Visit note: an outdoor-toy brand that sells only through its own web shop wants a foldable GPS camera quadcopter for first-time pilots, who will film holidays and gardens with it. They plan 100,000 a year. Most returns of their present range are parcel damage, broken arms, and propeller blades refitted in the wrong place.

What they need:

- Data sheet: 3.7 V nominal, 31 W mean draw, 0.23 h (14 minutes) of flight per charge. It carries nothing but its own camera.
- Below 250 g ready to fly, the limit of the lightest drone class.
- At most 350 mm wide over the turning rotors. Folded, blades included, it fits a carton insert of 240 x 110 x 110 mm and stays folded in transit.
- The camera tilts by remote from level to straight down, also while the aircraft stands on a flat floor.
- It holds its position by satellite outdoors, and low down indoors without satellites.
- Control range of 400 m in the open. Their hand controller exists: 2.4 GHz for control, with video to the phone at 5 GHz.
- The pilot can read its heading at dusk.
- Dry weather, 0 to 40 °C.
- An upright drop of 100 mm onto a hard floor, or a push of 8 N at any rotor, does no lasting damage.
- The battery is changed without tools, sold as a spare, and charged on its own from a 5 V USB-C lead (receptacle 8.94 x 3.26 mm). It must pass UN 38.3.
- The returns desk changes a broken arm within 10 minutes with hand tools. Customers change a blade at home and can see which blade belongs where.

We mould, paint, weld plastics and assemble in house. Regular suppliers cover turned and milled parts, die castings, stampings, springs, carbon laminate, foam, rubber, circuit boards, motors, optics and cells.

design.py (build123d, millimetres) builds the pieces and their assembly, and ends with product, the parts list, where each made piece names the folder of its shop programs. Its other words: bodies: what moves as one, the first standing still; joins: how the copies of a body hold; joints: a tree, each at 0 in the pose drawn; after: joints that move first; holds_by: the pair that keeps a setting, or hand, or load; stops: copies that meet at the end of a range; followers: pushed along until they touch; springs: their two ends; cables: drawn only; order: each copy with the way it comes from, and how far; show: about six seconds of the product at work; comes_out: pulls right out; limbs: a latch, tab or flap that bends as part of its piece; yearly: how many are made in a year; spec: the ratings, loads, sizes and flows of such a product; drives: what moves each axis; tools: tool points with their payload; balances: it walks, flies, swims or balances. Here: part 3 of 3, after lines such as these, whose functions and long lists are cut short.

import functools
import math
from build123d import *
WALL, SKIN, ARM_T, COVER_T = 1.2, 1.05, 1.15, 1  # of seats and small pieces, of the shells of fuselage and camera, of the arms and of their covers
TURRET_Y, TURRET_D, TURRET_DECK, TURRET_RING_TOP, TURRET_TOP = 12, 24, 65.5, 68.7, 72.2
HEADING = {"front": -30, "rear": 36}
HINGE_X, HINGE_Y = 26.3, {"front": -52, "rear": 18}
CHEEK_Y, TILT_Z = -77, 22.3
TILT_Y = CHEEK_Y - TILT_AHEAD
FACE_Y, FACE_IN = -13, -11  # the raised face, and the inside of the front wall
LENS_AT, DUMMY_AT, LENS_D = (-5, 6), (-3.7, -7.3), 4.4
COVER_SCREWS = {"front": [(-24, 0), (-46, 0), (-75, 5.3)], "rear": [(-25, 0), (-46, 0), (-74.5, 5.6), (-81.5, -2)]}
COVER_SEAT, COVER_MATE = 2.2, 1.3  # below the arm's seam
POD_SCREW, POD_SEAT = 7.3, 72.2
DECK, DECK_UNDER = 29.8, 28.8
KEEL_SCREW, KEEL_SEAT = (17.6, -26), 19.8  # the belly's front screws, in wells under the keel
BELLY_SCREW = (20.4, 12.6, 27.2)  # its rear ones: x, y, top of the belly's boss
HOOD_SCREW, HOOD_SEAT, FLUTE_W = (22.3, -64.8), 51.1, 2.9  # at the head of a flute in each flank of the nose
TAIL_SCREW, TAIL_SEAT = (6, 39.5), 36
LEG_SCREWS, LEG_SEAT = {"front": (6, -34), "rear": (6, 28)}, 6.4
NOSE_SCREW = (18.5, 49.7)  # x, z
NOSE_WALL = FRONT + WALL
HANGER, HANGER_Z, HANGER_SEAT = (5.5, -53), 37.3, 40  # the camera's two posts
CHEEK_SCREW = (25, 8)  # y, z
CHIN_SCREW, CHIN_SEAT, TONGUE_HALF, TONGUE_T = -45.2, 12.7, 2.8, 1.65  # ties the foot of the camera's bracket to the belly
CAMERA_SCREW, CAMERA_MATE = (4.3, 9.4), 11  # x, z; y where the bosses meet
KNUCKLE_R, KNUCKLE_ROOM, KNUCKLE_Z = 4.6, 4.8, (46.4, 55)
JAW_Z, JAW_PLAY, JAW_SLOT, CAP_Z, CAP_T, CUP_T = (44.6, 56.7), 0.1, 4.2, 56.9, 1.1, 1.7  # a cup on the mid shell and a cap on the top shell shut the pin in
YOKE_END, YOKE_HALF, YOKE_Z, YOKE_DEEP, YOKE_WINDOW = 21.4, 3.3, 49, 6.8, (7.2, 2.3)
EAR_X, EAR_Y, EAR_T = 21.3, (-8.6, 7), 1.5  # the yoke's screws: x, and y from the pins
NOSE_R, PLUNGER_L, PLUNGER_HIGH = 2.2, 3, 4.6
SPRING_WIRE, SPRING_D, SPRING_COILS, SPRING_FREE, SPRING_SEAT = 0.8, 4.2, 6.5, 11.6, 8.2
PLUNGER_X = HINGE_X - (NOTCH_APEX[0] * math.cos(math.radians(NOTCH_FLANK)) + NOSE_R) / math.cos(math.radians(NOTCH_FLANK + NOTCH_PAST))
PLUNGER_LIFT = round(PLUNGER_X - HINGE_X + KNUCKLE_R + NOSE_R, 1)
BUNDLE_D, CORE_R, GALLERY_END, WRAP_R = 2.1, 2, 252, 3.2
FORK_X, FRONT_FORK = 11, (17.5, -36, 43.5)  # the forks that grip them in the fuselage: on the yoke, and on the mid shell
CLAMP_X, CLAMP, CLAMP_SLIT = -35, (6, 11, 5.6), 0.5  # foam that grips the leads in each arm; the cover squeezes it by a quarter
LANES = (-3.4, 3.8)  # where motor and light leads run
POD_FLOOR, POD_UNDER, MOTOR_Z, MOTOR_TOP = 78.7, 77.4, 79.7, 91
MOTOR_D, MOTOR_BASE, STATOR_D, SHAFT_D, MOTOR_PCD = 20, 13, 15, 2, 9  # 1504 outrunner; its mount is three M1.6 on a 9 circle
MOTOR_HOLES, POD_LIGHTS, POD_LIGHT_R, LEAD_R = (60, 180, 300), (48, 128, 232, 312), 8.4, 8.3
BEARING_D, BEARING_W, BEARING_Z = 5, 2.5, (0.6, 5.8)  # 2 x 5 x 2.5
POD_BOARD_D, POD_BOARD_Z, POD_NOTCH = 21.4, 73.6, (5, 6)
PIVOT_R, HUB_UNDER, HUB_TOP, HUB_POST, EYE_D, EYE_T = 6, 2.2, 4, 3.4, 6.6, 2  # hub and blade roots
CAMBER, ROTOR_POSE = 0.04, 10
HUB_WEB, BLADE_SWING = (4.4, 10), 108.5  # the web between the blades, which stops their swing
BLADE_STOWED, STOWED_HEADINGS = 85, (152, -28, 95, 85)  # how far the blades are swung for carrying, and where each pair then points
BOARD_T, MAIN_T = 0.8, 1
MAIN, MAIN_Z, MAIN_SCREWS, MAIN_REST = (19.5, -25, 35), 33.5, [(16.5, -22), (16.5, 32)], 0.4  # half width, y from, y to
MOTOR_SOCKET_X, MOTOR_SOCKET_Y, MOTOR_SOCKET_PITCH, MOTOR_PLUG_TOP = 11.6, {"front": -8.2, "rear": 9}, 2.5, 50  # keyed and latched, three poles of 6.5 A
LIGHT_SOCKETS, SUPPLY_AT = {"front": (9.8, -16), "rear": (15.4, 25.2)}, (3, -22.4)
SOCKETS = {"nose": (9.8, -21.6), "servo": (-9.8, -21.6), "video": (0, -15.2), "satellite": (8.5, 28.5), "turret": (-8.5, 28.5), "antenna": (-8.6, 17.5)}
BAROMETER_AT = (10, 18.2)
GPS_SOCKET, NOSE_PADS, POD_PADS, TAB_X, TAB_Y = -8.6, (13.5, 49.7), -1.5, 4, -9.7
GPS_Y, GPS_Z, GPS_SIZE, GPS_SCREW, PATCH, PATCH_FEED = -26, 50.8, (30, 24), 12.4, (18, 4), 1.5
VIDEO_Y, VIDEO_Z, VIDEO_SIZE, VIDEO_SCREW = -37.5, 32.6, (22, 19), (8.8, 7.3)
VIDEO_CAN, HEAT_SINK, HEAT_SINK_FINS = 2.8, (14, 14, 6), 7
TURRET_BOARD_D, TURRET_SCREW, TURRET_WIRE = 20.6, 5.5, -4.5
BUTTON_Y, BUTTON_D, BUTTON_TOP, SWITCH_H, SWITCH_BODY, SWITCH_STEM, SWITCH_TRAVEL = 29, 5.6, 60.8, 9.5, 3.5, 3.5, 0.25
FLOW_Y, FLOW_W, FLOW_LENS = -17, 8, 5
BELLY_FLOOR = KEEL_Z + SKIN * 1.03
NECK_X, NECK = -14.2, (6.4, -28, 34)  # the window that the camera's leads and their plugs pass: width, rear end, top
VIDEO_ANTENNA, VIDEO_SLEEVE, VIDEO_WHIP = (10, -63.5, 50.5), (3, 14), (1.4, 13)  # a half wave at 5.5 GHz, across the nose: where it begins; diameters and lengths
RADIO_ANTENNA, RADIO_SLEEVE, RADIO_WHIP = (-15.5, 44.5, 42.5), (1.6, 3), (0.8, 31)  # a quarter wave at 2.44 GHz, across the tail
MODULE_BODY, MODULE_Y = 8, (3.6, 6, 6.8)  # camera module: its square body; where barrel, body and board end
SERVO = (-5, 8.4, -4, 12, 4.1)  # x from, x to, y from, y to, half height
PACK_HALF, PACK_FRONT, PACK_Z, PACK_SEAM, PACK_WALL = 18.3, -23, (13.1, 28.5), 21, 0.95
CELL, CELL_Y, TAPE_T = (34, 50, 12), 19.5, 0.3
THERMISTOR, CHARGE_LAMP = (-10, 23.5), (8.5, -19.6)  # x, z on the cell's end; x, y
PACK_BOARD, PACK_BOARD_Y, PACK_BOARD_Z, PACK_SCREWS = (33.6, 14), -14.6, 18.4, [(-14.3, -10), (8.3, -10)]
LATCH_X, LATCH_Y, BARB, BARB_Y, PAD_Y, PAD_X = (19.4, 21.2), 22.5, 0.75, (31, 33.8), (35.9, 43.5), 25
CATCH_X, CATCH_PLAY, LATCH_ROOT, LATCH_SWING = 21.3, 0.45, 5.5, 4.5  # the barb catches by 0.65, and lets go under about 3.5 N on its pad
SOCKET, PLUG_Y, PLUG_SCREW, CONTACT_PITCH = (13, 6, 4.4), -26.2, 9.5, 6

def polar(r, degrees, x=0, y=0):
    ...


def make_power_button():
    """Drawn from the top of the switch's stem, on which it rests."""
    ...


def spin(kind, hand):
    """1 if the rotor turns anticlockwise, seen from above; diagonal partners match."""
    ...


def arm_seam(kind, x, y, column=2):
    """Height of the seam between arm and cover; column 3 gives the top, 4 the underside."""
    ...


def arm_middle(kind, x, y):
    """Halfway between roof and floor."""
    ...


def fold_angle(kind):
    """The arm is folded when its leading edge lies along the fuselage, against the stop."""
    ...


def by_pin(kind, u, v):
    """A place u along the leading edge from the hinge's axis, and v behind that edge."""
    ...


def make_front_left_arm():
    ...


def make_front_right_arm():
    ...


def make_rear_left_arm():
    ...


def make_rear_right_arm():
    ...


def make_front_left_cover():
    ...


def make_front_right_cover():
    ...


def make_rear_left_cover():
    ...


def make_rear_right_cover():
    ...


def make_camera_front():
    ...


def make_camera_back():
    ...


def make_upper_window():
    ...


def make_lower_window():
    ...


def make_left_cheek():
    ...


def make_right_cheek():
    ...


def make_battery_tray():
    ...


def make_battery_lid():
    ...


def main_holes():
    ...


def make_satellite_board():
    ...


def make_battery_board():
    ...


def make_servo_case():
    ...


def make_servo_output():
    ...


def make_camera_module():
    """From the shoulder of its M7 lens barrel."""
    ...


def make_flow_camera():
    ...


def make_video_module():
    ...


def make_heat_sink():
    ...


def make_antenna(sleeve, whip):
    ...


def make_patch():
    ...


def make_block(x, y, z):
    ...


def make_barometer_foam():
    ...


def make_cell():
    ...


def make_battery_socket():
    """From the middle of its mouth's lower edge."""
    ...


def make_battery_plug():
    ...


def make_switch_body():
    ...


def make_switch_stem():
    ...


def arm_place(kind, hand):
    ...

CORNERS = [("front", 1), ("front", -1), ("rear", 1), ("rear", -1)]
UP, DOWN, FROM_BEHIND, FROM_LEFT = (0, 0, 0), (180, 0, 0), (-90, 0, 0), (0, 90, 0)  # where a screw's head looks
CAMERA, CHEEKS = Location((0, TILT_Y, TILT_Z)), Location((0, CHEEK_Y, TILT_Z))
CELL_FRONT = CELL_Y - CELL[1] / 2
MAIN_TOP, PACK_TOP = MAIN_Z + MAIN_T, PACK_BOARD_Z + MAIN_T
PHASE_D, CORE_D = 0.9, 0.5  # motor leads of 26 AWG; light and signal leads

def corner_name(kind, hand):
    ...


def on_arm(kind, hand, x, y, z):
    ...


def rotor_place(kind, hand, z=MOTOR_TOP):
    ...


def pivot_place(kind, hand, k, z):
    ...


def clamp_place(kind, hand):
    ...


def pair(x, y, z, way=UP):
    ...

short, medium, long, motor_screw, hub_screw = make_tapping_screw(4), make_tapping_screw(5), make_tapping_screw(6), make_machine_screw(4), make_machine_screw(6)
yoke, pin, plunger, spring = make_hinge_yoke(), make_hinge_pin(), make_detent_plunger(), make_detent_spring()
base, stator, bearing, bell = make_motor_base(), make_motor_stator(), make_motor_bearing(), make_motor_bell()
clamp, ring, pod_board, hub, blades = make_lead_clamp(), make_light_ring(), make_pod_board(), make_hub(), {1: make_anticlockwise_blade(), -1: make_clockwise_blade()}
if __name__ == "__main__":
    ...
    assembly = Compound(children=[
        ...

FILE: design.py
        Location((0, BUTTON_Y, MAIN_TOP)) * make_switch_body(),  # Power switch body-1
        Location((0, BUTTON_Y, MAIN_TOP)) * make_switch_stem(),  # Power switch stem-1
        Location((0, BUTTON_Y, MAIN_TOP + SWITCH_H)) * make_power_button(),  # Power button-1
        Location((*BAROMETER_AT, MAIN_TOP)) * make_barometer_foam(),  # Barometer foam-1
        Location((0, GPS_Y, GPS_Z), DOWN) * make_satellite_board(),  # Satellite board-1
        Location((0, GPS_Y, GPS_Z)) * make_patch(),  # Patch antenna-1
        Location((0, VIDEO_Y, VIDEO_Z)) * make_video_module(),  # Video module-1
        Location((0, VIDEO_Y, VIDEO_Z + VIDEO_CAN)) * make_heat_sink(),  # Heat sink-1
        Location(VIDEO_ANTENNA, (0, 0, 180)) * make_antenna(VIDEO_SLEEVE, VIDEO_WHIP),  # Video antenna-1
        Location(RADIO_ANTENNA) * make_antenna(RADIO_SLEEVE, RADIO_WHIP),  # Radio antenna-1
        Location((0, FLOW_Y, BELLY_FLOOR)) * make_flow_camera(),  # Flow camera-1
        Location((0, PACK_FRONT, PACK_TOP)) * make_battery_plug(),  # Battery plug-1
        arm_place("front", 1) * make_front_left_arm(),  # Front left arm-1
        arm_place("front", -1) * make_front_right_arm(),  # Front right arm-1
        arm_place("rear", 1) * make_rear_left_arm(),  # Rear left arm-1
        arm_place("rear", -1) * make_rear_right_arm(),  # Rear right arm-1
        arm_place("front", 1) * make_front_left_cover(),  # Front left cover-1
        arm_place("front", -1) * make_front_right_cover(),  # Front right cover-1
        arm_place("rear", 1) * make_rear_left_cover(),  # Rear left cover-1
        arm_place("rear", -1) * make_rear_right_cover(),  # Rear right cover-1
        *[Location((0, y, 0)) * yoke for y in HINGE_Y.values()],  # Hinge yoke
        *[Location((hand * HINGE_X, HINGE_Y[kind], JAW_Z[0])) * pin for kind, hand in CORNERS],  # Hinge pin
        *[Location((hand * PLUNGER_X, HINGE_Y[kind], YOKE_Z), (0, 0, 90 - 90 * hand)) * plunger for kind, hand in CORNERS],  # Detent plunger
        *[Location((hand * SPRING_SEAT, HINGE_Y[kind], YOKE_Z), (0, 90 * hand, 0)) * spring for kind, hand in CORNERS],  # Detent spring
        *[clamp_place(*c) * clamp for c in CORNERS],  # Lead clamp
        *[arm_place(*c) * Location((0, 0, POD_FLOOR)) * ring for c in CORNERS],  # Light ring
        *[arm_place(*c) * Location((0, 0, POD_BOARD_Z)) * pod_board for c in CORNERS],  # Pod board
        *[arm_place(*c) * Location((0, 0, MOTOR_Z)) * base for c in CORNERS],  # Motor base
        *[arm_place(*c) * Location((0, 0, MOTOR_Z)) * stator for c in CORNERS],  # Motor stator
        *[arm_place(*c) * Location((0, 0, MOTOR_Z + z)) * bearing for c in CORNERS for z in BEARING_Z],  # Motor bearing
        *[rotor_place(*c, MOTOR_Z) * bell for c in CORNERS],  # Motor bell
        *[rotor_place(*c) * hub for c in CORNERS],  # Hub
        *[pivot_place(*c, k, MOTOR_TOP + 0.1) * blades[1] for c in CORNERS if spin(*c) > 0 for k in (0, 1)],  # Anticlockwise blade
        *[pivot_place(*c, k, MOTOR_TOP + 0.1) * blades[-1] for c in CORNERS if spin(*c) < 0 for k in (0, 1)],  # Clockwise blade
        CHEEKS * make_left_cheek(),  # Left cheek-1
        CHEEKS * make_right_cheek(),  # Right cheek-1
        CAMERA * make_camera_front(),  # Camera front-1
        CAMERA * make_camera_back(),  # Camera back-1
        CAMERA * make_upper_window(),  # Upper window-1
        CAMERA * make_lower_window(),  # Lower window-1
        CAMERA * Location((LENS_AT[0], FACE_IN, LENS_AT[1]), (90, 0, 0)) * make_camera_module(),  # Camera module-1
        CAMERA * make_servo_case(),  # Servo case-1
        CAMERA * make_servo_output(),  # Servo output-1
        Location() * make_battery_tray(),  # Battery tray-1
        Location() * make_battery_lid(),  # Battery lid-1
        Location((0, CELL_Y, PACK_Z[0] + PACK_WALL)) * make_block(26, 42, TAPE_T),  # Cell tape-1
        Location((0, CELL_Y, PACK_Z[0] + PACK_WALL + TAPE_T)) * make_cell(),  # Lithium cell-1
        Location((THERMISTOR[0], CELL_FRONT, THERMISTOR[1]), (90, 0, 0)) * make_block(2, 3, 1.2),  # Thermistor-1
        Location((0, PACK_BOARD_Y, PACK_BOARD_Z)) * make_battery_board(),  # Battery board-1
        Location((0, PACK_FRONT, PACK_TOP)) * make_battery_socket(),  # Battery socket-1
        *[Location(on_arm(*c, *polar(MOTOR_PCD / 2, a), POD_UNDER), DOWN) * motor_screw for c in CORNERS for a in MOTOR_HOLES],  # Motor screw
        *[pivot_place(*c, k, MOTOR_TOP + HUB_TOP) * hub_screw for c in CORNERS for k in (0, 1)],  # Hub screw
        *[Location(on_arm(*c, x, y, arm_seam(c[0], x, y) - COVER_SEAT), DOWN) * short for c in CORNERS for x, y in COVER_SCREWS[c[0]]],  # Cover screw
        *[Location(on_arm(*c, POD_SCREW, 0, POD_SEAT), DOWN) * medium for c in CORNERS],  # Pod screw
        *[at * short for y in HINGE_Y.values() for v in EAR_Y for at in pair(EAR_X, y + v, YOKE_Z + EAR_T)],  # Yoke screw
        *[at * short for at in pair(*HOOD_SCREW, HOOD_SEAT, DOWN)],  # Hood screw
        *[at * medium for at in pair(*TAIL_SCREW, TAIL_SEAT, DOWN)],  # Tail screw
        *[at * long for at in pair(*BELLY_SCREW[:2], DECK)],  # Rear belly screw
        *[at * medium for at in pair(*KEEL_SCREW, KEEL_SEAT, DOWN)],  # Front belly screw
        *[at * short for x, y in LEG_SCREWS.values() for at in pair(x, y, LEG_SEAT, DOWN)],  # Leg screw
        *[at * short for at in pair(NOSE_SCREW[0], NOSE_WALL + BOARD_T, NOSE_SCREW[1], FROM_BEHIND)],  # Nose screw
        *[at * medium for at in pair(TURRET_SCREW, TURRET_Y, TURRET_DECK - WALL, DOWN)],  # Turret screw
        *[at * short for at in pair(GPS_SCREW, GPS_Y, GPS_Z - BOARD_T, DOWN)],  # Satellite screw
        *[Location((x, y, MAIN_TOP)) * short for x, y in main_holes()],  # Board screw
        *[at * short for way in (-1, 1) for at in pair(VIDEO_SCREW[0], VIDEO_Y + way * VIDEO_SCREW[1], VIDEO_Z + MAIN_T)],  # Video screw
        *[at * medium for at in pair(PLUG_SCREW, PLUG_Y, PACK_TOP + 1.4)],  # Plug screw
        *[at * long for at in pair(*HANGER, HANGER_SEAT)],  # Hanger screw
        Location((0, CHIN_SCREW, CHIN_SEAT - TONGUE_T), DOWN) * medium,  # Chin screw-1
        *[CHEEKS * Location((1.4, CHEEK_SCREW[0], way * CHEEK_SCREW[1]), FROM_LEFT) * medium for way in (1, -1)],  # Cheek screw
        *[CAMERA * Location((CAMERA_SCREW[0], CAMERA_MATE + WALL, way * CAMERA_SCREW[1]), FROM_BEHIND) * medium for way in (1, -1)],  # Camera screw
        *[Location((x, y, PACK_TOP)) * short for x, y in PACK_SCREWS],  # Battery screw
    ])


def copies(piece, count, first=1):
    return [f"{piece}-{k}" for k in range(first, first + count)]


def put(names, way=None, travel=30):
    return {"put": names if isinstance(names, list) else [names], **({"from": way, "travel": travel} if way else {})}


def headings(points):
    """A cable passes each point in the direction of its neighbours."""
    legs = [(Vector(q) - Vector(p)).normalized() for p, q in zip(points, points[1:])]
    return [(a + b).normalized() for a, b in zip([legs[0], *legs], [*legs, legs[-1]])]


def cable(d, finish, *runs):
    """Runs of (body, points)."""
    spots = [(body, Vector(p)) for body, points in runs for p in points]
    return {"d": d, "finish": finish, "through": [[body, [round(v, 2) for v in p], [round(v, 3) for v in way]] for (body, p), way in zip(spots, headings([p for _, p in spots]))]}


def aside(points, degrees, r):
    """The points of one core that lies r beside a bundle's way."""
    across, out = Vector(0.3, 0.1, 1), []
    for point, way in zip(points, headings(points)):
        across = (across - way * across.dot(way)).normalized()
        out.append(Vector(point) + across.rotate(Axis((0, 0, 0), way), degrees) * r)
    return out

def harness(colours, *runs):
    """Thin cores, bundled round one way."""
    colours, cores = colours.split(), []
    for k, colour in enumerate(colours):
        spots = iter(aside([p for _, points in runs for p in points], 360 * k / len(colours), CORE_D / 2 / math.sin(math.pi / len(colours))))
        cores.append(cable(CORE_D, f"{colour} pvc", *((body, [next(spots) for _ in points]) for body, points in runs)))
    return cores


def arm_cables(kind, hand):
    """Three motor leads down the leading side and the light cable down the trailing side join in one bundle. It wraps round the knuckle's core;
    a loop between hinge and fork gives what folding takes, 7 at the rear and 3 at the front."""
    body, y, out = corner_name(kind, hand) + " arm", HINGE_Y[kind], []
    lying = lambda x, y, up=0: on_arm(kind, hand, x, y, arm_middle(kind, x, y) + up)
    world = lambda *points: [(hand * x, y, z) for x, y, z in points]
    lane = [on_arm(kind, hand, *by_pin(kind, u, v), min(arm_seam(kind, *by_pin(kind, u, v)) - down, most)) for u, v, down, most in ((18, 6.2, 0.85, 70), (12.5, 5.4, 0.85, 70), (7.5, 3.9, 0.85, 70), (3.5, WRAP_R + 0.1, 0.1, 53.6))[kind == "front":]]
    lane.append(on_arm(kind, hand, *by_pin(kind, 0, WRAP_R), 53.2))
    (x, v, z), light = FRONT_FORK, LIGHT_SOCKETS[kind]
    if kind == "front":
        loop = world((HINGE_X - 1, y + WRAP_R, 53.5), (21.5, y + 2.9, 53.7), (17.5, y + 3.2, 53.7), (14, y + 6, 51), (14.3, y + 10, 46), (x - 0.2, v - 2.6, z + 0.2), (x, v, z), (x, v + 3.5, z + 0.2))
        to_motor, to_light = world((x, -26, 45.6), (x - 0.3, -19.5, 50.5), (15.6, -15, 54)), world((15.5, -26, 43.6), (12.5, -20.5, 44.6), (light[0] + 0.3, light[1] - 0.6, 42.5))
    else:
        loop = world((21.5, y + 2.9, 53.7), (19, y + 4.2, 53.7), (18.1, y + 7.2, 53.6), (17, y + 10.4, 53.5), (14.5, y + 11.4, 53.4))
        to_motor, to_light = world((12, y + 10.4, 53.4), (FORK_X, y + 7.6, 53.4), (FORK_X, y + 3.5, 53.5), (FORK_X, y, 53.6), (FORK_X, y - 2.6, 54)), world((11.5, y + 12.2, 50), (12.8, y + 10, 45), (light[0] - 0.3, light[1] + 0.3, 42))
    for k, (motor, lamp) in enumerate(zip(("red", "black", "blue"), ("red", "white", "black"))):
        side, pole = k - 1, MOTOR_SOCKET_Y[kind] + (k - 1) * MOTOR_SOCKET_PITCH
        pod = [on_arm(kind, hand, -u, side - w, high) for u, w, high in ((7.3, 0, 82.6), (LEAD_R, 0, 79.5), (LEAD_R, 0, 76.2), (12, 1, 72.6))]
        run = [lying(u, side + LANES[0] + w, up) for u, w, up in ((-23, 0, 0), (CLAMP_X, 0, 0), (-46, -0.1, -0.1), (-51, 0, -0.4))]
        core = aside(lane + loop + to_motor, 120 * k, PHASE_D / math.sqrt(3))
        plug = world((MOTOR_SOCKET_X + 0.8 * (kind == "front"), pole + (-1.2 if kind == "front" else 1), MOTOR_PLUG_TOP + 3), (MOTOR_SOCKET_X, pole, MOTOR_PLUG_TOP), (MOTOR_SOCKET_X, pole, 42), (MOTOR_SOCKET_X, pole, MAIN_TOP))
        out.append(cable(PHASE_D, f"{motor} silicone", (body, [*pod, *run, *core[:len(lane)]]), ("fuselage", [*core[len(lane):], *plug])))
        run = [on_arm(kind, hand, POD_PADS, 0, POD_BOARD_Z), on_arm(kind, hand, POD_PADS - 3.5, 1.2, 70.6), lying(-14, 3.4), *(lying(u, LANES[1]) for u in (-24, CLAMP_X, -46)), lying(-50.5, 1.8, -0.3), lying(-53.5, -1.2, -0.5)]
        core, plug = aside(lane + loop, 120 * k + 60, (BUNDLE_D - CORE_D) / 2), [*to_light, *world((*light, 39), (*light, MAIN_TOP))]
        trio = lambda points: aside(points, 120 * k, CORE_D / math.sqrt(3))
        out.append(cable(CORE_D, f"{lamp} pvc", (body, [*trio(run), *core[:len(lane)]]), ("fuselage", [*core[len(lane):], *trio(plug)])))
    return out


def to_socket(name, *points):
    return [*points, (*SOCKETS[name], MAIN_TOP + 4.5), (*SOCKETS[name], MAIN_TOP)]


def out_of_camera(lift, x):
    """Through the right trunnion, back along the cheek, in at the neck and up through the deck."""
    z = TILT_Z + lift
    return [(-12.6, TILT_Y, z), (-16.6, TILT_Y + 4.2, z), (-15.6, -63, z), (NECK_X, -55, z), (NECK_X, -46, z), (NECK_X, x - 2.6, z + 3), (NECK_X, x, DECK), (NECK_X + 0.3, x + 0.4, 35)]


def moulded(folder, finish, material="ABS"):
    return {"folder": folder, "material": material, "finish": finish}


def unit(name, material, finish, grams, **more):
    return {"bought": name, "material": material, "finish": finish, "grams": grams, **more}


def tapped(places, z0, z1):
    return [{"male": False, "d": 1.6, "pitch": 0.35, "from": [x, y, z0], "to": [x, y, z1]} for x, y in places]


GUNMETAL, DARK, SILVER, LIT = "#55585e paint", "#3a3c41 paint", "#c9cacb paint", "#22dcd0 plastic"
MOTOR = "brushless outrunner motor 1504, 3800 KV, 3.7 V, 6 A, shaft 2"
SERVO_NAME = "hobby servo 2 g, no ears, coreless motor, plastic gears 250:1, 3.7 V, 0.025 N m"
SWITCH = "tactile switch 6 x 6 x 9.5, surface mount, 1.6 N"
NAMES = [corner_name(*c) for c in CORNERS]
# For carrying, the rotors are turned, the blades laid together, then the front and the rear arms folded.
TURNED = {f"{name} spin": round(spin(kind, hand) * (heading - 90 - ROTOR_POSE + hand * fold_angle(kind))) % 360 for name, (kind, hand), heading in zip(NAMES, CORNERS, STOWED_HEADINGS)}
SWUNG = {f"{name} swing {k}": way * BLADE_STOWED for name in NAMES for k, way in ((1, 1), (2, -1))}
FOLDED = {kind: {f"{corner_name(kind, hand)} fold": fold_angle(kind) for hand in (1, -1)} for kind in HEADING}
bodies, joints, stops, followers, springs, drives, cables, arm_steps, rotor_steps = {}, [], [], [], [], [], [], [], []
for n, (kind, hand) in enumerate(CORNERS, 1):
    name, piece = corner_name(kind, hand), corner_name(kind, hand).capitalize()
    motor = [f"Motor base-{n}", f"Motor stator-{n}", *copies("Motor bearing", 2, 2 * n - 1)]
    motor_screws, hub_screws = copies("Motor screw", 3, 3 * n - 2), copies("Hub screw", 2, 2 * n - 1)
    cover_screws = [*copies("Cover screw", len(COVER_SCREWS[kind]), 1 + sum(len(COVER_SCREWS[before]) for before, _ in CORNERS[:n - 1])), f"Pod screw-{n}"]
    pair_of_blades = copies("Anticlockwise blade" if spin(kind, hand) > 0 else "Clockwise blade", 2, 1 + 2 * (kind == "rear"))
    bodies[f"{name} arm"] = [f"{piece} arm-1", f"{piece} cover-1", f"Light ring-{n}", f"Pod board-{n}", f"Lead clamp-{n}", *motor, *motor_screws, *cover_screws]
    bodies[f"{name} rotor"] = [f"Motor bell-{n}", f"Hub-{n}", *hub_screws]
    joints.append({"name": f"{name} fold", "type": "hinge", "on": "fuselage", "moves": f"{name} arm", "at": [hand * HINGE_X, HINGE_Y[kind], sum(KNUCKLE_Z) / 2], "axis": [0, 0, -hand],
                   "range": [0, fold_angle(kind)], "holds_by": [f"Detent plunger-{n}", f"{piece} arm-1"],
                   **({"after": {**TURNED, **SWUNG, **FOLDED["front"]}} if kind == "rear" else {})})  # these only make room for a rear arm and don't lock it
    bodies[f"{name} plunger"] = [f"Detent plunger-{n}"]
    joints.append({"name": f"{name} detent", "type": "slide", "on": "fuselage", "moves": f"{name} plunger", "at": [hand * PLUNGER_X, HINGE_Y[kind], YOKE_Z], "axis": [hand, 0, 0], "range": [-PLUNGER_LIFT, 0]})
    followers.append({"joint": f"{name} detent", "between": [f"Detent plunger-{n}", f"{piece} arm-1"], "toward": 1})
    springs.append({"copy": f"Detent spring-{n}", "from": ["fuselage", [hand * SPRING_SEAT, HINGE_Y[kind], YOKE_Z]], "to": [f"{name} plunger", [hand * (PLUNGER_X - PLUNGER_L), HINGE_Y[kind], YOKE_Z]]})
    joints.append({"name": f"{name} spin", "type": "hinge", "on": f"{name} arm", "moves": f"{name} rotor", "at": list(rotor_place(kind, hand).position), "axis": [0, 0, spin(kind, hand)]})
    for k, copy in enumerate(pair_of_blades):
        bodies[f"{name} blade {k + 1}"] = [copy]
        joints.append({"name": f"{name} swing {k + 1}", "type": "hinge", "on": f"{name} rotor", "moves": f"{name} blade {k + 1}", "at": list(pivot_place(kind, hand, k, MOTOR_TOP + 1.2).position), "axis": [0, 0, 1],
                       "range": [-BLADE_SWING, BLADE_SWING], "holds_by": "load"})  # flung out by the turning rotor
        stops += [{"joint": f"{name} swing {k + 1}", "at": at, "between": [copy, f"Hub-{n}"]} for at in (-BLADE_SWING, BLADE_SWING)]
    stops += [{"joint": f"{name} fold", "at": at, "between": [f"{piece} arm-1", "Top shell-1"]} for at in (0, fold_angle(kind))]
    drives.append({"joint": f"{name} spin", "by": [f"Motor stator-{n}", f"Motor bell-{n}"], "rated": 0.006, "peak": 0.012, "speed": 63600, "brake": False})  # 2.5 mN m/A; 1 N of thrust at 10,600 rpm on a full cell
    cables += arm_cables(kind, hand)
    arm_steps += [{"group": f"{name} arm", "steps": [put(f"{piece} arm-1"), put(f"Light ring-{n}", [0, 0, 1]), put([*motor, f"Motor bell-{n}"], [0, 0, 1]), put(motor_screws, [0, 0, -1]),
                                                     put([f"Pod board-{n}", f"Lead clamp-{n}"], [0, 0, -1]), put(f"{piece} cover-1", [0, 0, -1], 45), put(cover_screws, [0, 0, -1])]},
                  put(f"Detent spring-{n}", [hand, 0, 0]), put(f"Detent plunger-{n}", [hand, 0, 0], 20), put(f"@{name} arm", [hand, 0.4, 0]), put(f"Hinge pin-{n}", [0, 0, 1], 20)]
    rotor_steps += [{"group": f"{name} propeller", "steps": [put(f"Hub-{n}"), put(pair_of_blades, [0, 0, -1], 15)]}, put(f"@{name} propeller", [0, 0, 1]), put(hub_screws, [0, 0, 1])]

# Supply rails
#   VBAT  cell, 3.7 V, 8.4 A in hover, 19 A at full throttle and 29 A for 50 ms: through two 15 A fuses, socket, plug and two 1.6 leads to the main board's power switch. Nothing but the fuses can cut it in flight
#   VSW   VBAT behind that switch, two transistors of 3.6 mOhm: the four motor bridges, and 1.2 A for lights, video module and servo. Switched off, all of it is dead
#   3V3   regulator on VBAT that VSW turns on, 0.3 A: processor, four motor controllers, inertial sensor, barometer, radio, satellite board; the compass has its own
#   VBUS  5 V into the battery's own USB-C socket, with the battery taken out: a switching charger of 1 A, with the protector in its return and a thermistor on the cell
# Loads and inputs
#   each motor, 2.5 A in hover and 4.3 A at full throttle: its own sensorless controller and six transistors of 5 A (20 A pulsed) or more, each on for a third of the time; three leads through arm and hinge to a keyed plug; no encoder, no brake
#   pod lights: one processor pin for all four, a three-core cable to each. Turret lights and compass: one five-core cable. Nose lights: a transistor, one two-core cable
#   tilt servo, 0.3 A: a processor pin, one three-core cable through the right trunnion; main and flow camera: video module; video module and satellite board: serial lines
#   power button: turns the power switch on, which the processor then holds; it lands and lets go at 3.2 V. A stop from the pilot or a jammed rotor switches the bridges off; pulling the battery isolates all
# The battery's leads are drawn up through the main board, soldered from above and trimmed. The two cables of the top shell let it be lifted by 60 to plug them
video_top = VIDEO_Z + MAIN_T + 1.8
cables += [
    *(cable(1.6, finish, ("fuselage", [(way * SUPPLY_AT[0], PLUG_Y + 1, PACK_TOP + 5.4), (way * SUPPLY_AT[0], -24, DECK - 0.5), (way * SUPPLY_AT[0], SUPPLY_AT[1], MAIN_Z)])) for way, finish in ((1, "red silicone"), (-1, "black silicone"))),
    *(cable(0.2, "nickel", ("battery", [(way * TAB_X, CELL_FRONT, PACK_TOP + 1.2), (way * TAB_X, -7.5, PACK_TOP + 0.8), (way * TAB_X, TAB_Y, PACK_TOP + 0.1)])) for way in (1, -1)),
    *(cable(0.3, "black pvc", ("battery", [(THERMISTOR[0] + way * 0.5, CELL_FRONT - 0.8, THERMISTOR[1] - 1.5), (THERMISTOR[0] + way * 0.7, -7.6, PACK_TOP + 1.2), (THERMISTOR[0] + way * 0.9, TAB_Y, PACK_TOP + 0.1)])) for way in (1, -1)),
    cable(1, "black pvc", ("camera", [(LENS_AT[0] - 1.5, TILT_Y + FACE_IN + MODULE_Y[2], TILT_Z + LENS_AT[1]), (-7.2, TILT_Y - 1.2, TILT_Z + 3.6), (-9.8, TILT_Y - 0.2, TILT_Z + 1)]),
          ("fuselage", [*out_of_camera(0.6, -35.6), (-12, -36.5, 39.5), (-9, -39, 38.5), (-9, -39.6, video_top)])),
    *harness("brown red orange", ("camera", [(SERVO[0], TILT_Y + 2.6, TILT_Z - 1.4), (-9, TILT_Y + 0.6, TILT_Z - 0.7)]), ("fuselage", to_socket("servo", *out_of_camera(-0.6, -33), (-11.8, -28, 41.5)))),
    cable(0.3, "black tape", ("fuselage", [(0, FLOW_Y - FLOW_W / 2, BELLY_FLOOR + 2.8), (0, -27, 12.4), (-4, -31, 16), (-12, -31, 23), (NECK_X + 1, -30.5, DECK), (-12.5, -31, 36), (-9.8, -34, 37.5), (-9, -35, video_top)])),
    *harness("red black yellow white", ("fuselage", to_socket("video", (9, VIDEO_Y, VIDEO_Z + 3.6), (8.8, VIDEO_Y + 2.5, 41.5), (5, -26, 44), (0.8, -18.5, 43.5)))),
    cable(0.8, "grey pvc", ("fuselage", [(3, VIDEO_Y - 8.2, VIDEO_Z + 2.2), (3.5, -46.6, 38.5), (9, -50, 42), (13.5, -56, 43.8), (14.6, -61, 47.5), (12.8, -63.3, 50.2), VIDEO_ANTENNA])),
    cable(0.8, "grey pvc", ("fuselage", to_socket("antenna", RADIO_ANTENNA, (-17.6, 43.6, 42.4), (-18.8, 40, 42), (-18.9, 32, 41.6), (-18.2, 23.5, 41.8), (-15, 19, 42), (-10.4, 17.7, 41.6)))),
    *harness("red black yellow white", ("fuselage", to_socket("satellite", (0, GPS_Y - GPS_SOCKET, GPS_Z - BOARD_T - 1.5), (0.3, -11, 48.4), (1.5, 3, 47.6), (2, 9.5, 43.5), (2.5, 3, 39.3), (3.3, -5, 39.6), (4.2, -9.5, 45), (4.6, -5, 53), (4.6, 6, 56), (4.8, 18, 54.8), (7.5, 26, 49)))),
    *harness("red black white green blue", ("fuselage", to_socket("turret", (0, TURRET_Y + TURRET_WIRE, TURRET_DECK), (0, TURRET_Y + TURRET_WIRE, 61), (-1.5, 3, 54.5), (-2.3, -5, 52), (-2.8, -10, 46), (-3.3, -5, 39.6), (-3.8, 4, 39.5), (-4.3, 9.5, 45), (-4.6, 11.5, 52), (-4.8, 18, 55), (-7.5, 26, 49)))),
    *harness("red black", ("fuselage", to_socket("nose", (NOSE_PADS[0], NOSE_WALL + BOARD_T, NOSE_PADS[1]), (NOSE_PADS[0], -68, 50.8), (12.5, -62, 54), (FORK_X, -55.5, 53.8), (FORK_X, -48.5, 53.5), (10.4, -42, 47), (10.8, -29, 44.6)))),
]

product = {
    "name": "Folding GPS camera quadcopter",
    "yearly": 100000,
    "pieces": {
        "Top shell": moulded("top_shell", GUNMETAL), "Mid shell": moulded("mid_shell", GUNMETAL), "Belly": moulded("belly", GUNMETAL),
        "Front legs": moulded("front_legs", "#3a3c41 plastic", "PA6"), "Rear legs": moulded("rear_legs", "#3a3c41 plastic", "PA6"),
        "Nose bezel": moulded("nose_bezel", GUNMETAL), "Nose lens": moulded("nose_lens", "#2be04a plastic", "PC"),
        "Turret ring": moulded("turret_ring", LIT, "PC"), "Turret cap": moulded("turret_cap", GUNMETAL), "Power button": moulded("power_button", "#3a3c41 plastic"),
        **{f"{name.capitalize()} {part}": moulded(f"{name} {part}".replace(" ", "_"), GUNMETAL) for name in NAMES for part in ("arm", "cover")},
        "Hinge yoke": moulded("hinge_yoke", "#3a3c41 plastic", "PA6-GF30"), "Detent plunger": moulded("detent_plunger", "black plastic", "acetal (POM)"),
        "Detent spring": {"folder": "detent_spring", "material": "spring steel", "finish": "steel"},
        "Light ring": moulded("light_ring", LIT, "PC"),  # rings and nose lens are of a milky, diffusing grade; the finish gives their lit colour
        "Hub": moulded("hub", "black plastic", "PA6"),
        "Anticlockwise blade": moulded("anticlockwise_blade", "#26272a plastic", "PA6"), "Clockwise blade": moulded("clockwise_blade", "#26272a plastic", "PA6"),
        "Left cheek": moulded("left_cheek", DARK), "Right cheek": moulded("right_cheek", DARK),
        "Camera front": moulded("camera_front", SILVER), "Camera back": moulded("camera_back", SILVER),
        "Upper window": moulded("upper_window", "#17181a plastic", "acrylic"), "Lower window": moulded("lower_window", "#17181a plastic", "acrylic"),
        "Battery tray": moulded("battery_tray", "#3a3c41 plastic"), "Battery lid": moulded("battery_lid", "#3a3c41 plastic"),
        **{f"{name} board": {"folder": f"{name.lower()}_board", "material": "FR4", "finish": "green plastic"} for name in ("Main", "Satellite", "Pod", "Turret", "Nose", "Battery")},
        "Motor base": unit(MOTOR, "aluminium 7075", "black anodised", 0.8, threads=tapped([polar(MOTOR_PCD / 2, a) for a in MOTOR_HOLES], 0, 2.3)),
        "Motor stator": unit(MOTOR, "copper on silicon steel", "copper", 3.6), "Motor bearing": unit(MOTOR, "bearing steel", "steel", 0.2),
        "Motor bell": unit(MOTOR, "aluminium and steel", "chrome", 4.2, threads=tapped([(PIVOT_R, 0), (-PIVOT_R, 0)], MOTOR_TOP - MOTOR_Z, MOTOR_TOP - MOTOR_Z - 2.2)),
        "Servo case": unit(SERVO_NAME, "ABS", "black plastic", 2), "Servo output": unit(SERVO_NAME, "acetal", "white plastic", 0.1),
        "Camera module": unit("camera module 1080p, M7 lens, 3.3 V 0.3 W", "glass and plastic", "black plastic", 1.2),
        "Flow camera": unit("optical flow camera module 8 x 8, 3.3 V 0.1 W", "glass and plastic", "black plastic", 0.4),
        "Video module": unit("5 GHz Wi-Fi video module, 3.7 V 1.5 W", "FR4", "blue plastic", 3),
        "Heat sink": unit("self-adhesive aluminium heat sink 14 x 14 x 6", "aluminium 6063", "black anodised", 1.3),
        "Video antenna": unit("sleeve antenna 5 GHz", "brass in heat-shrink", "black plastic", 0.5), "Radio antenna": unit("quarter-wave whip antenna 2.4 GHz, 31 long, on a coaxial lead", "copper in FEP", "grey plastic", 0.1),
        "Patch antenna": unit("ceramic satellite patch antenna 18 x 18 x 4", "ceramic", "#d9b08c plastic", 5),
        "Barometer foam": unit("self-adhesive open-cell foam cap 5 x 5 x 3", "foam", "black foam", 0.01),
        "Power switch body": unit(SWITCH, "pa6", "black plastic", 0.25), "Power switch stem": unit(SWITCH, "pom", "grey plastic", 0.09),
        "Battery plug": unit("two-pole battery blade plug, 30 A", "brass in PA6", "black plastic", 1), "Battery socket": unit("two-pole battery blade socket, 30 A", "phosphor bronze in PA6", "black plastic", 0.7),
        "Lithium cell": unit("lithium polymer pouch cell 123450, 3.7 V, 2200 mAh, 10 C, tabs", "foil pouch, lithium polymer", "silver foil", 43),
        "Thermistor": unit("NTC thermistor 100k, leaded bead", "epoxy", "black plastic", 0.02),
        "Lead clamp": unit("self-adhesive slit foam cable clamp 6 x 11 x 5.6", "foam", "black foam", 0.02),
        "Cell tape": unit("double-sided foam tape 26 x 42 x 0.3", "foam", "white foam", 0.1),
        "Motor screw": {"bought": "ISO7045 M1.6x4"}, "Hub screw": {"bought": "ISO7045 M1.6x6", "finish": "blackened steel"},  # both are bought with a nylon locking patch
        "Hinge pin": {"bought": "ISO2338 2x12"},
        **{f"{name} screw": {"bought": f"TAPPING 1.4x{length}"} for length, names in ((4, ("Cover", "Leg", "Nose", "Satellite", "Board", "Video", "Battery", "Yoke", "Hood")),
                                                                                     (5, ("Pod", "Tail", "Front belly", "Turret", "Plug", "Cheek", "Chin", "Camera")), (6, ("Rear belly", "Hanger"))) for name in names},
    },
    "bodies": {
        "fuselage": ["Mid shell-1"], **bodies,
        "camera": ["Camera front-1", "Camera back-1", "Upper window-1", "Lower window-1", "Camera module-1", "Servo case-1", *copies("Camera screw", 2)],
        "battery": ["Battery tray-1", "Battery lid-1", "Cell tape-1", "Lithium cell-1", "Thermistor-1", "Battery board-1", "Battery socket-1", *copies("Battery screw", 2)],
        "button": ["Power switch stem-1", "Power button-1"],
    },
    "joins": [
        ["Upper window-1", "Camera front-1", "glue"], ["Lower window-1", "Camera front-1", "glue"], ["Camera module-1", "Camera front-1", "glue"], ["Flow camera-1", "Belly-1", "glue"],
        ["Video antenna-1", "Mid shell-1", "glue"], ["Radio antenna-1", "Mid shell-1", "glue"], ["Patch antenna-1", "Satellite board-1", "solder"], ["Barometer foam-1", "Main board-1", "glue"],
        ["Power switch body-1", "Main board-1", "solder"], ["Battery socket-1", "Battery board-1", "solder"],
        ["Cell tape-1", "Battery tray-1", "glue"], ["Lithium cell-1", "Cell tape-1", "glue"], ["Thermistor-1", "Lithium cell-1", "glue"], ["Heat sink-1", "Video module-1", "glue"],
        ["Battery lid-1", "Battery tray-1", "weld"],
        ["Power button-1", "Power switch stem-1", "rests"],  # loose on the stem, and captive under the hood in any attitude
        *([f"Lead clamp-{n}", f"{name.capitalize()} arm-1", "glue"] for n, name in enumerate(NAMES, 1)),
    ],
    "joints": [
        *joints,
        {"name": "camera tilt", "type": "hinge", "on": "fuselage", "moves": "camera", "at": [0, TILT_Y, TILT_Z], "axis": [1, 0, 0], "range": [0, 90]},
        {"name": "battery slide", "type": "slide", "on": "fuselage", "moves": "battery", "at": [0, CELL_Y, PACK_SEAM], "axis": [0, 1, 0], "range": [0, 75], "comes_out": True,
         "after": {"left latch": LATCH_SWING, "right latch": LATCH_SWING}, "holds_by": ["Battery tray-1", "Belly-1"]},
        {"name": "button press", "type": "slide", "on": "fuselage", "moves": "button", "at": [0, BUTTON_Y, MAIN_TOP + SWITCH_H], "axis": [0, 0, -1], "range": [0, SWITCH_TRAVEL], "holds_by": ["Power switch stem-1", "Power switch body-1"]},
    ],
    "limbs": [{"name": f"{side} latch", "of": "Battery tray-1", "box": [[min(hand * 19, hand * 26), LATCH_Y + 0.5, PACK_Z[0]], [max(hand * 19, hand * 26), PAD_Y[1] + 1, PACK_SEAM + 1]],
               "at": [hand * sum(LATCH_X) / 2, LATCH_Y + 0.5, PACK_SEAM - 3.5], "axis": [0, 0, hand], "range": [0, LATCH_SWING]} for side, hand in (("left", 1), ("right", -1))],
    "stops": [*stops, {"joint": "battery slide", "at": 0, "between": ["Battery socket-1", "Battery plug-1"]}],
    "followers": followers,
    "springs": springs,
    "drives": [*drives, {"joint": "camera tilt", "by": ["Servo output-1", "Servo case-1"], "rated": 0.008, "peak": 0.025, "speed": 60, "brake": False}],
    "tools": [{"on": "Camera module-1", "at": [LENS_AT[0], TILT_Y + FACE_Y, TILT_Z + LENS_AT[1]], "payload_kg": 0}],
    "balances": True,
    "cables": cables,
    "order": [
        put("Mid shell-1"),
        {"group": "belly", "steps": [put("Belly-1"), put(["Flow camera-1", "Battery plug-1"], [0, 0, 1]), put(copies("Plug screw", 2), [0, 0, 1])]},
        put("@belly", [0, 0, -1]), put(copies("Front belly screw", 2), [0, 0, -1]), put(copies("Rear belly screw", 2), [0, 0, 1]),
        put(["Front legs-1", "Rear legs-1"], [0, 0, -1]), put(copies("Leg screw", 4), [0, 0, -1]),
        {"group": "nose", "steps": [put("Nose bezel-1"), put("Nose lens-1", [0, 1, 0], 10)]},
        put("@nose", [0, -1, 0], 15), {"put": ["Nose board-1"], "path": [[0, 1.5, 0], [0, 0, 15]]}, put(copies("Nose screw", 2), [0, 1, 0], 10),
        {"group": "camera", "steps": [put("Camera front-1"), put(["Upper window-1", "Lower window-1"], [0, -1, 0], 10), put("Camera module-1", [0, 1, 0]), put(["Servo case-1", "Servo output-1"], [0, 1, 0]),
                                      put("Camera back-1", [0, 1, 0]), put(copies("Camera screw", 2), [0, 1, 0]), put("Left cheek-1", [1, 0, 0]), put("Right cheek-1", [-1, 0, 0]), put(copies("Cheek screw", 2), [1, 0, 0])]},
        put("@camera", [0, -1, 0], 40), put(copies("Hanger screw", 2), [0, 0, 1]), put("Chin screw-1", [0, 0, -1]),
        put(["Video module-1", "Video antenna-1", "Radio antenna-1"], [0, 0, 1]), put(copies("Video screw", 4), [0, 0, 1]), put("Heat sink-1", [0, 0, 1]),
        {"group": "main board", "steps": [put("Main board-1"), put(["Power switch body-1", "Power switch stem-1"], [0, 0, 1], 15), put(["Power button-1", "Barometer foam-1"], [0, 0, 1], 15)]},
        put("@main board", [0, 0, 1]), put(copies("Board screw", 4), [0, 0, 1]),
        put(copies("Hinge yoke", 2), [0, 0, 1]), put(copies("Yoke screw", 8), [0, 0, 1]),
        *arm_steps,
        {"group": "satellite", "steps": [put("Satellite board-1"), put("Patch antenna-1", [0, 0, 1], 10)]},
        {"group": "top", "steps": [put("Top shell-1"), put("Turret board-1", [0, 0, 1], 15), put("Turret ring-1", [0, 0, 1], 15), put("Turret cap-1", [0, 0, 1], 15), put(copies("Turret screw", 2), [0, 0, -1]),
                                   put("@satellite", [0, 0, -1]), put(copies("Satellite screw", 2), [0, 0, -1])]},
        put("@top", [0, 0, 1], 40), put([*copies("Hood screw", 2), *copies("Tail screw", 2)], [0, 0, -1], 50),
        *rotor_steps,
        {"group": "battery board", "steps": [put("Battery board-1"), put("Battery socket-1", [0, 0, 1], 10)]},
        {"group": "battery", "steps": [put("Battery tray-1"), put("Cell tape-1", [0, 0, 1], 15), put("Lithium cell-1", [0, 0, 1], 20), put("@battery board", [0, 0, 1], 15), put("Thermistor-1", [0, -1, 0], 5),
                                       put(copies("Battery screw", 2), [0, 0, 1], 15), put("Battery lid-1", [0, 0, 1], 15)]},
        put("@battery", [0, 1, 0], 80),
    ],
    "show": [
        {"move": {**{name: 1080 for name in TURNED}, "camera tilt": 90}, "seconds": 1.5, "steady": True},
        {"move": {**{name: 1800 + at for name, at in TURNED.items()}, "camera tilt": 0}, "seconds": 1.3, "steady": True},
        {"move": SWUNG, "seconds": 0.5}, {"move": FOLDED["front"], "seconds": 0.6}, {"move": FOLDED["rear"], "seconds": 0.8},
        {"move": dict.fromkeys(FOLDED["rear"], 0), "seconds": 0.7}, {"move": dict.fromkeys(FOLDED["front"], 0), "seconds": 0.5}, {"move": dict.fromkeys(SWUNG, 0), "seconds": 0.4},
    ],
    "spec": {"grams": 200, "volts": 3.7, "watts": 31, "run_hours": 0.23},
}
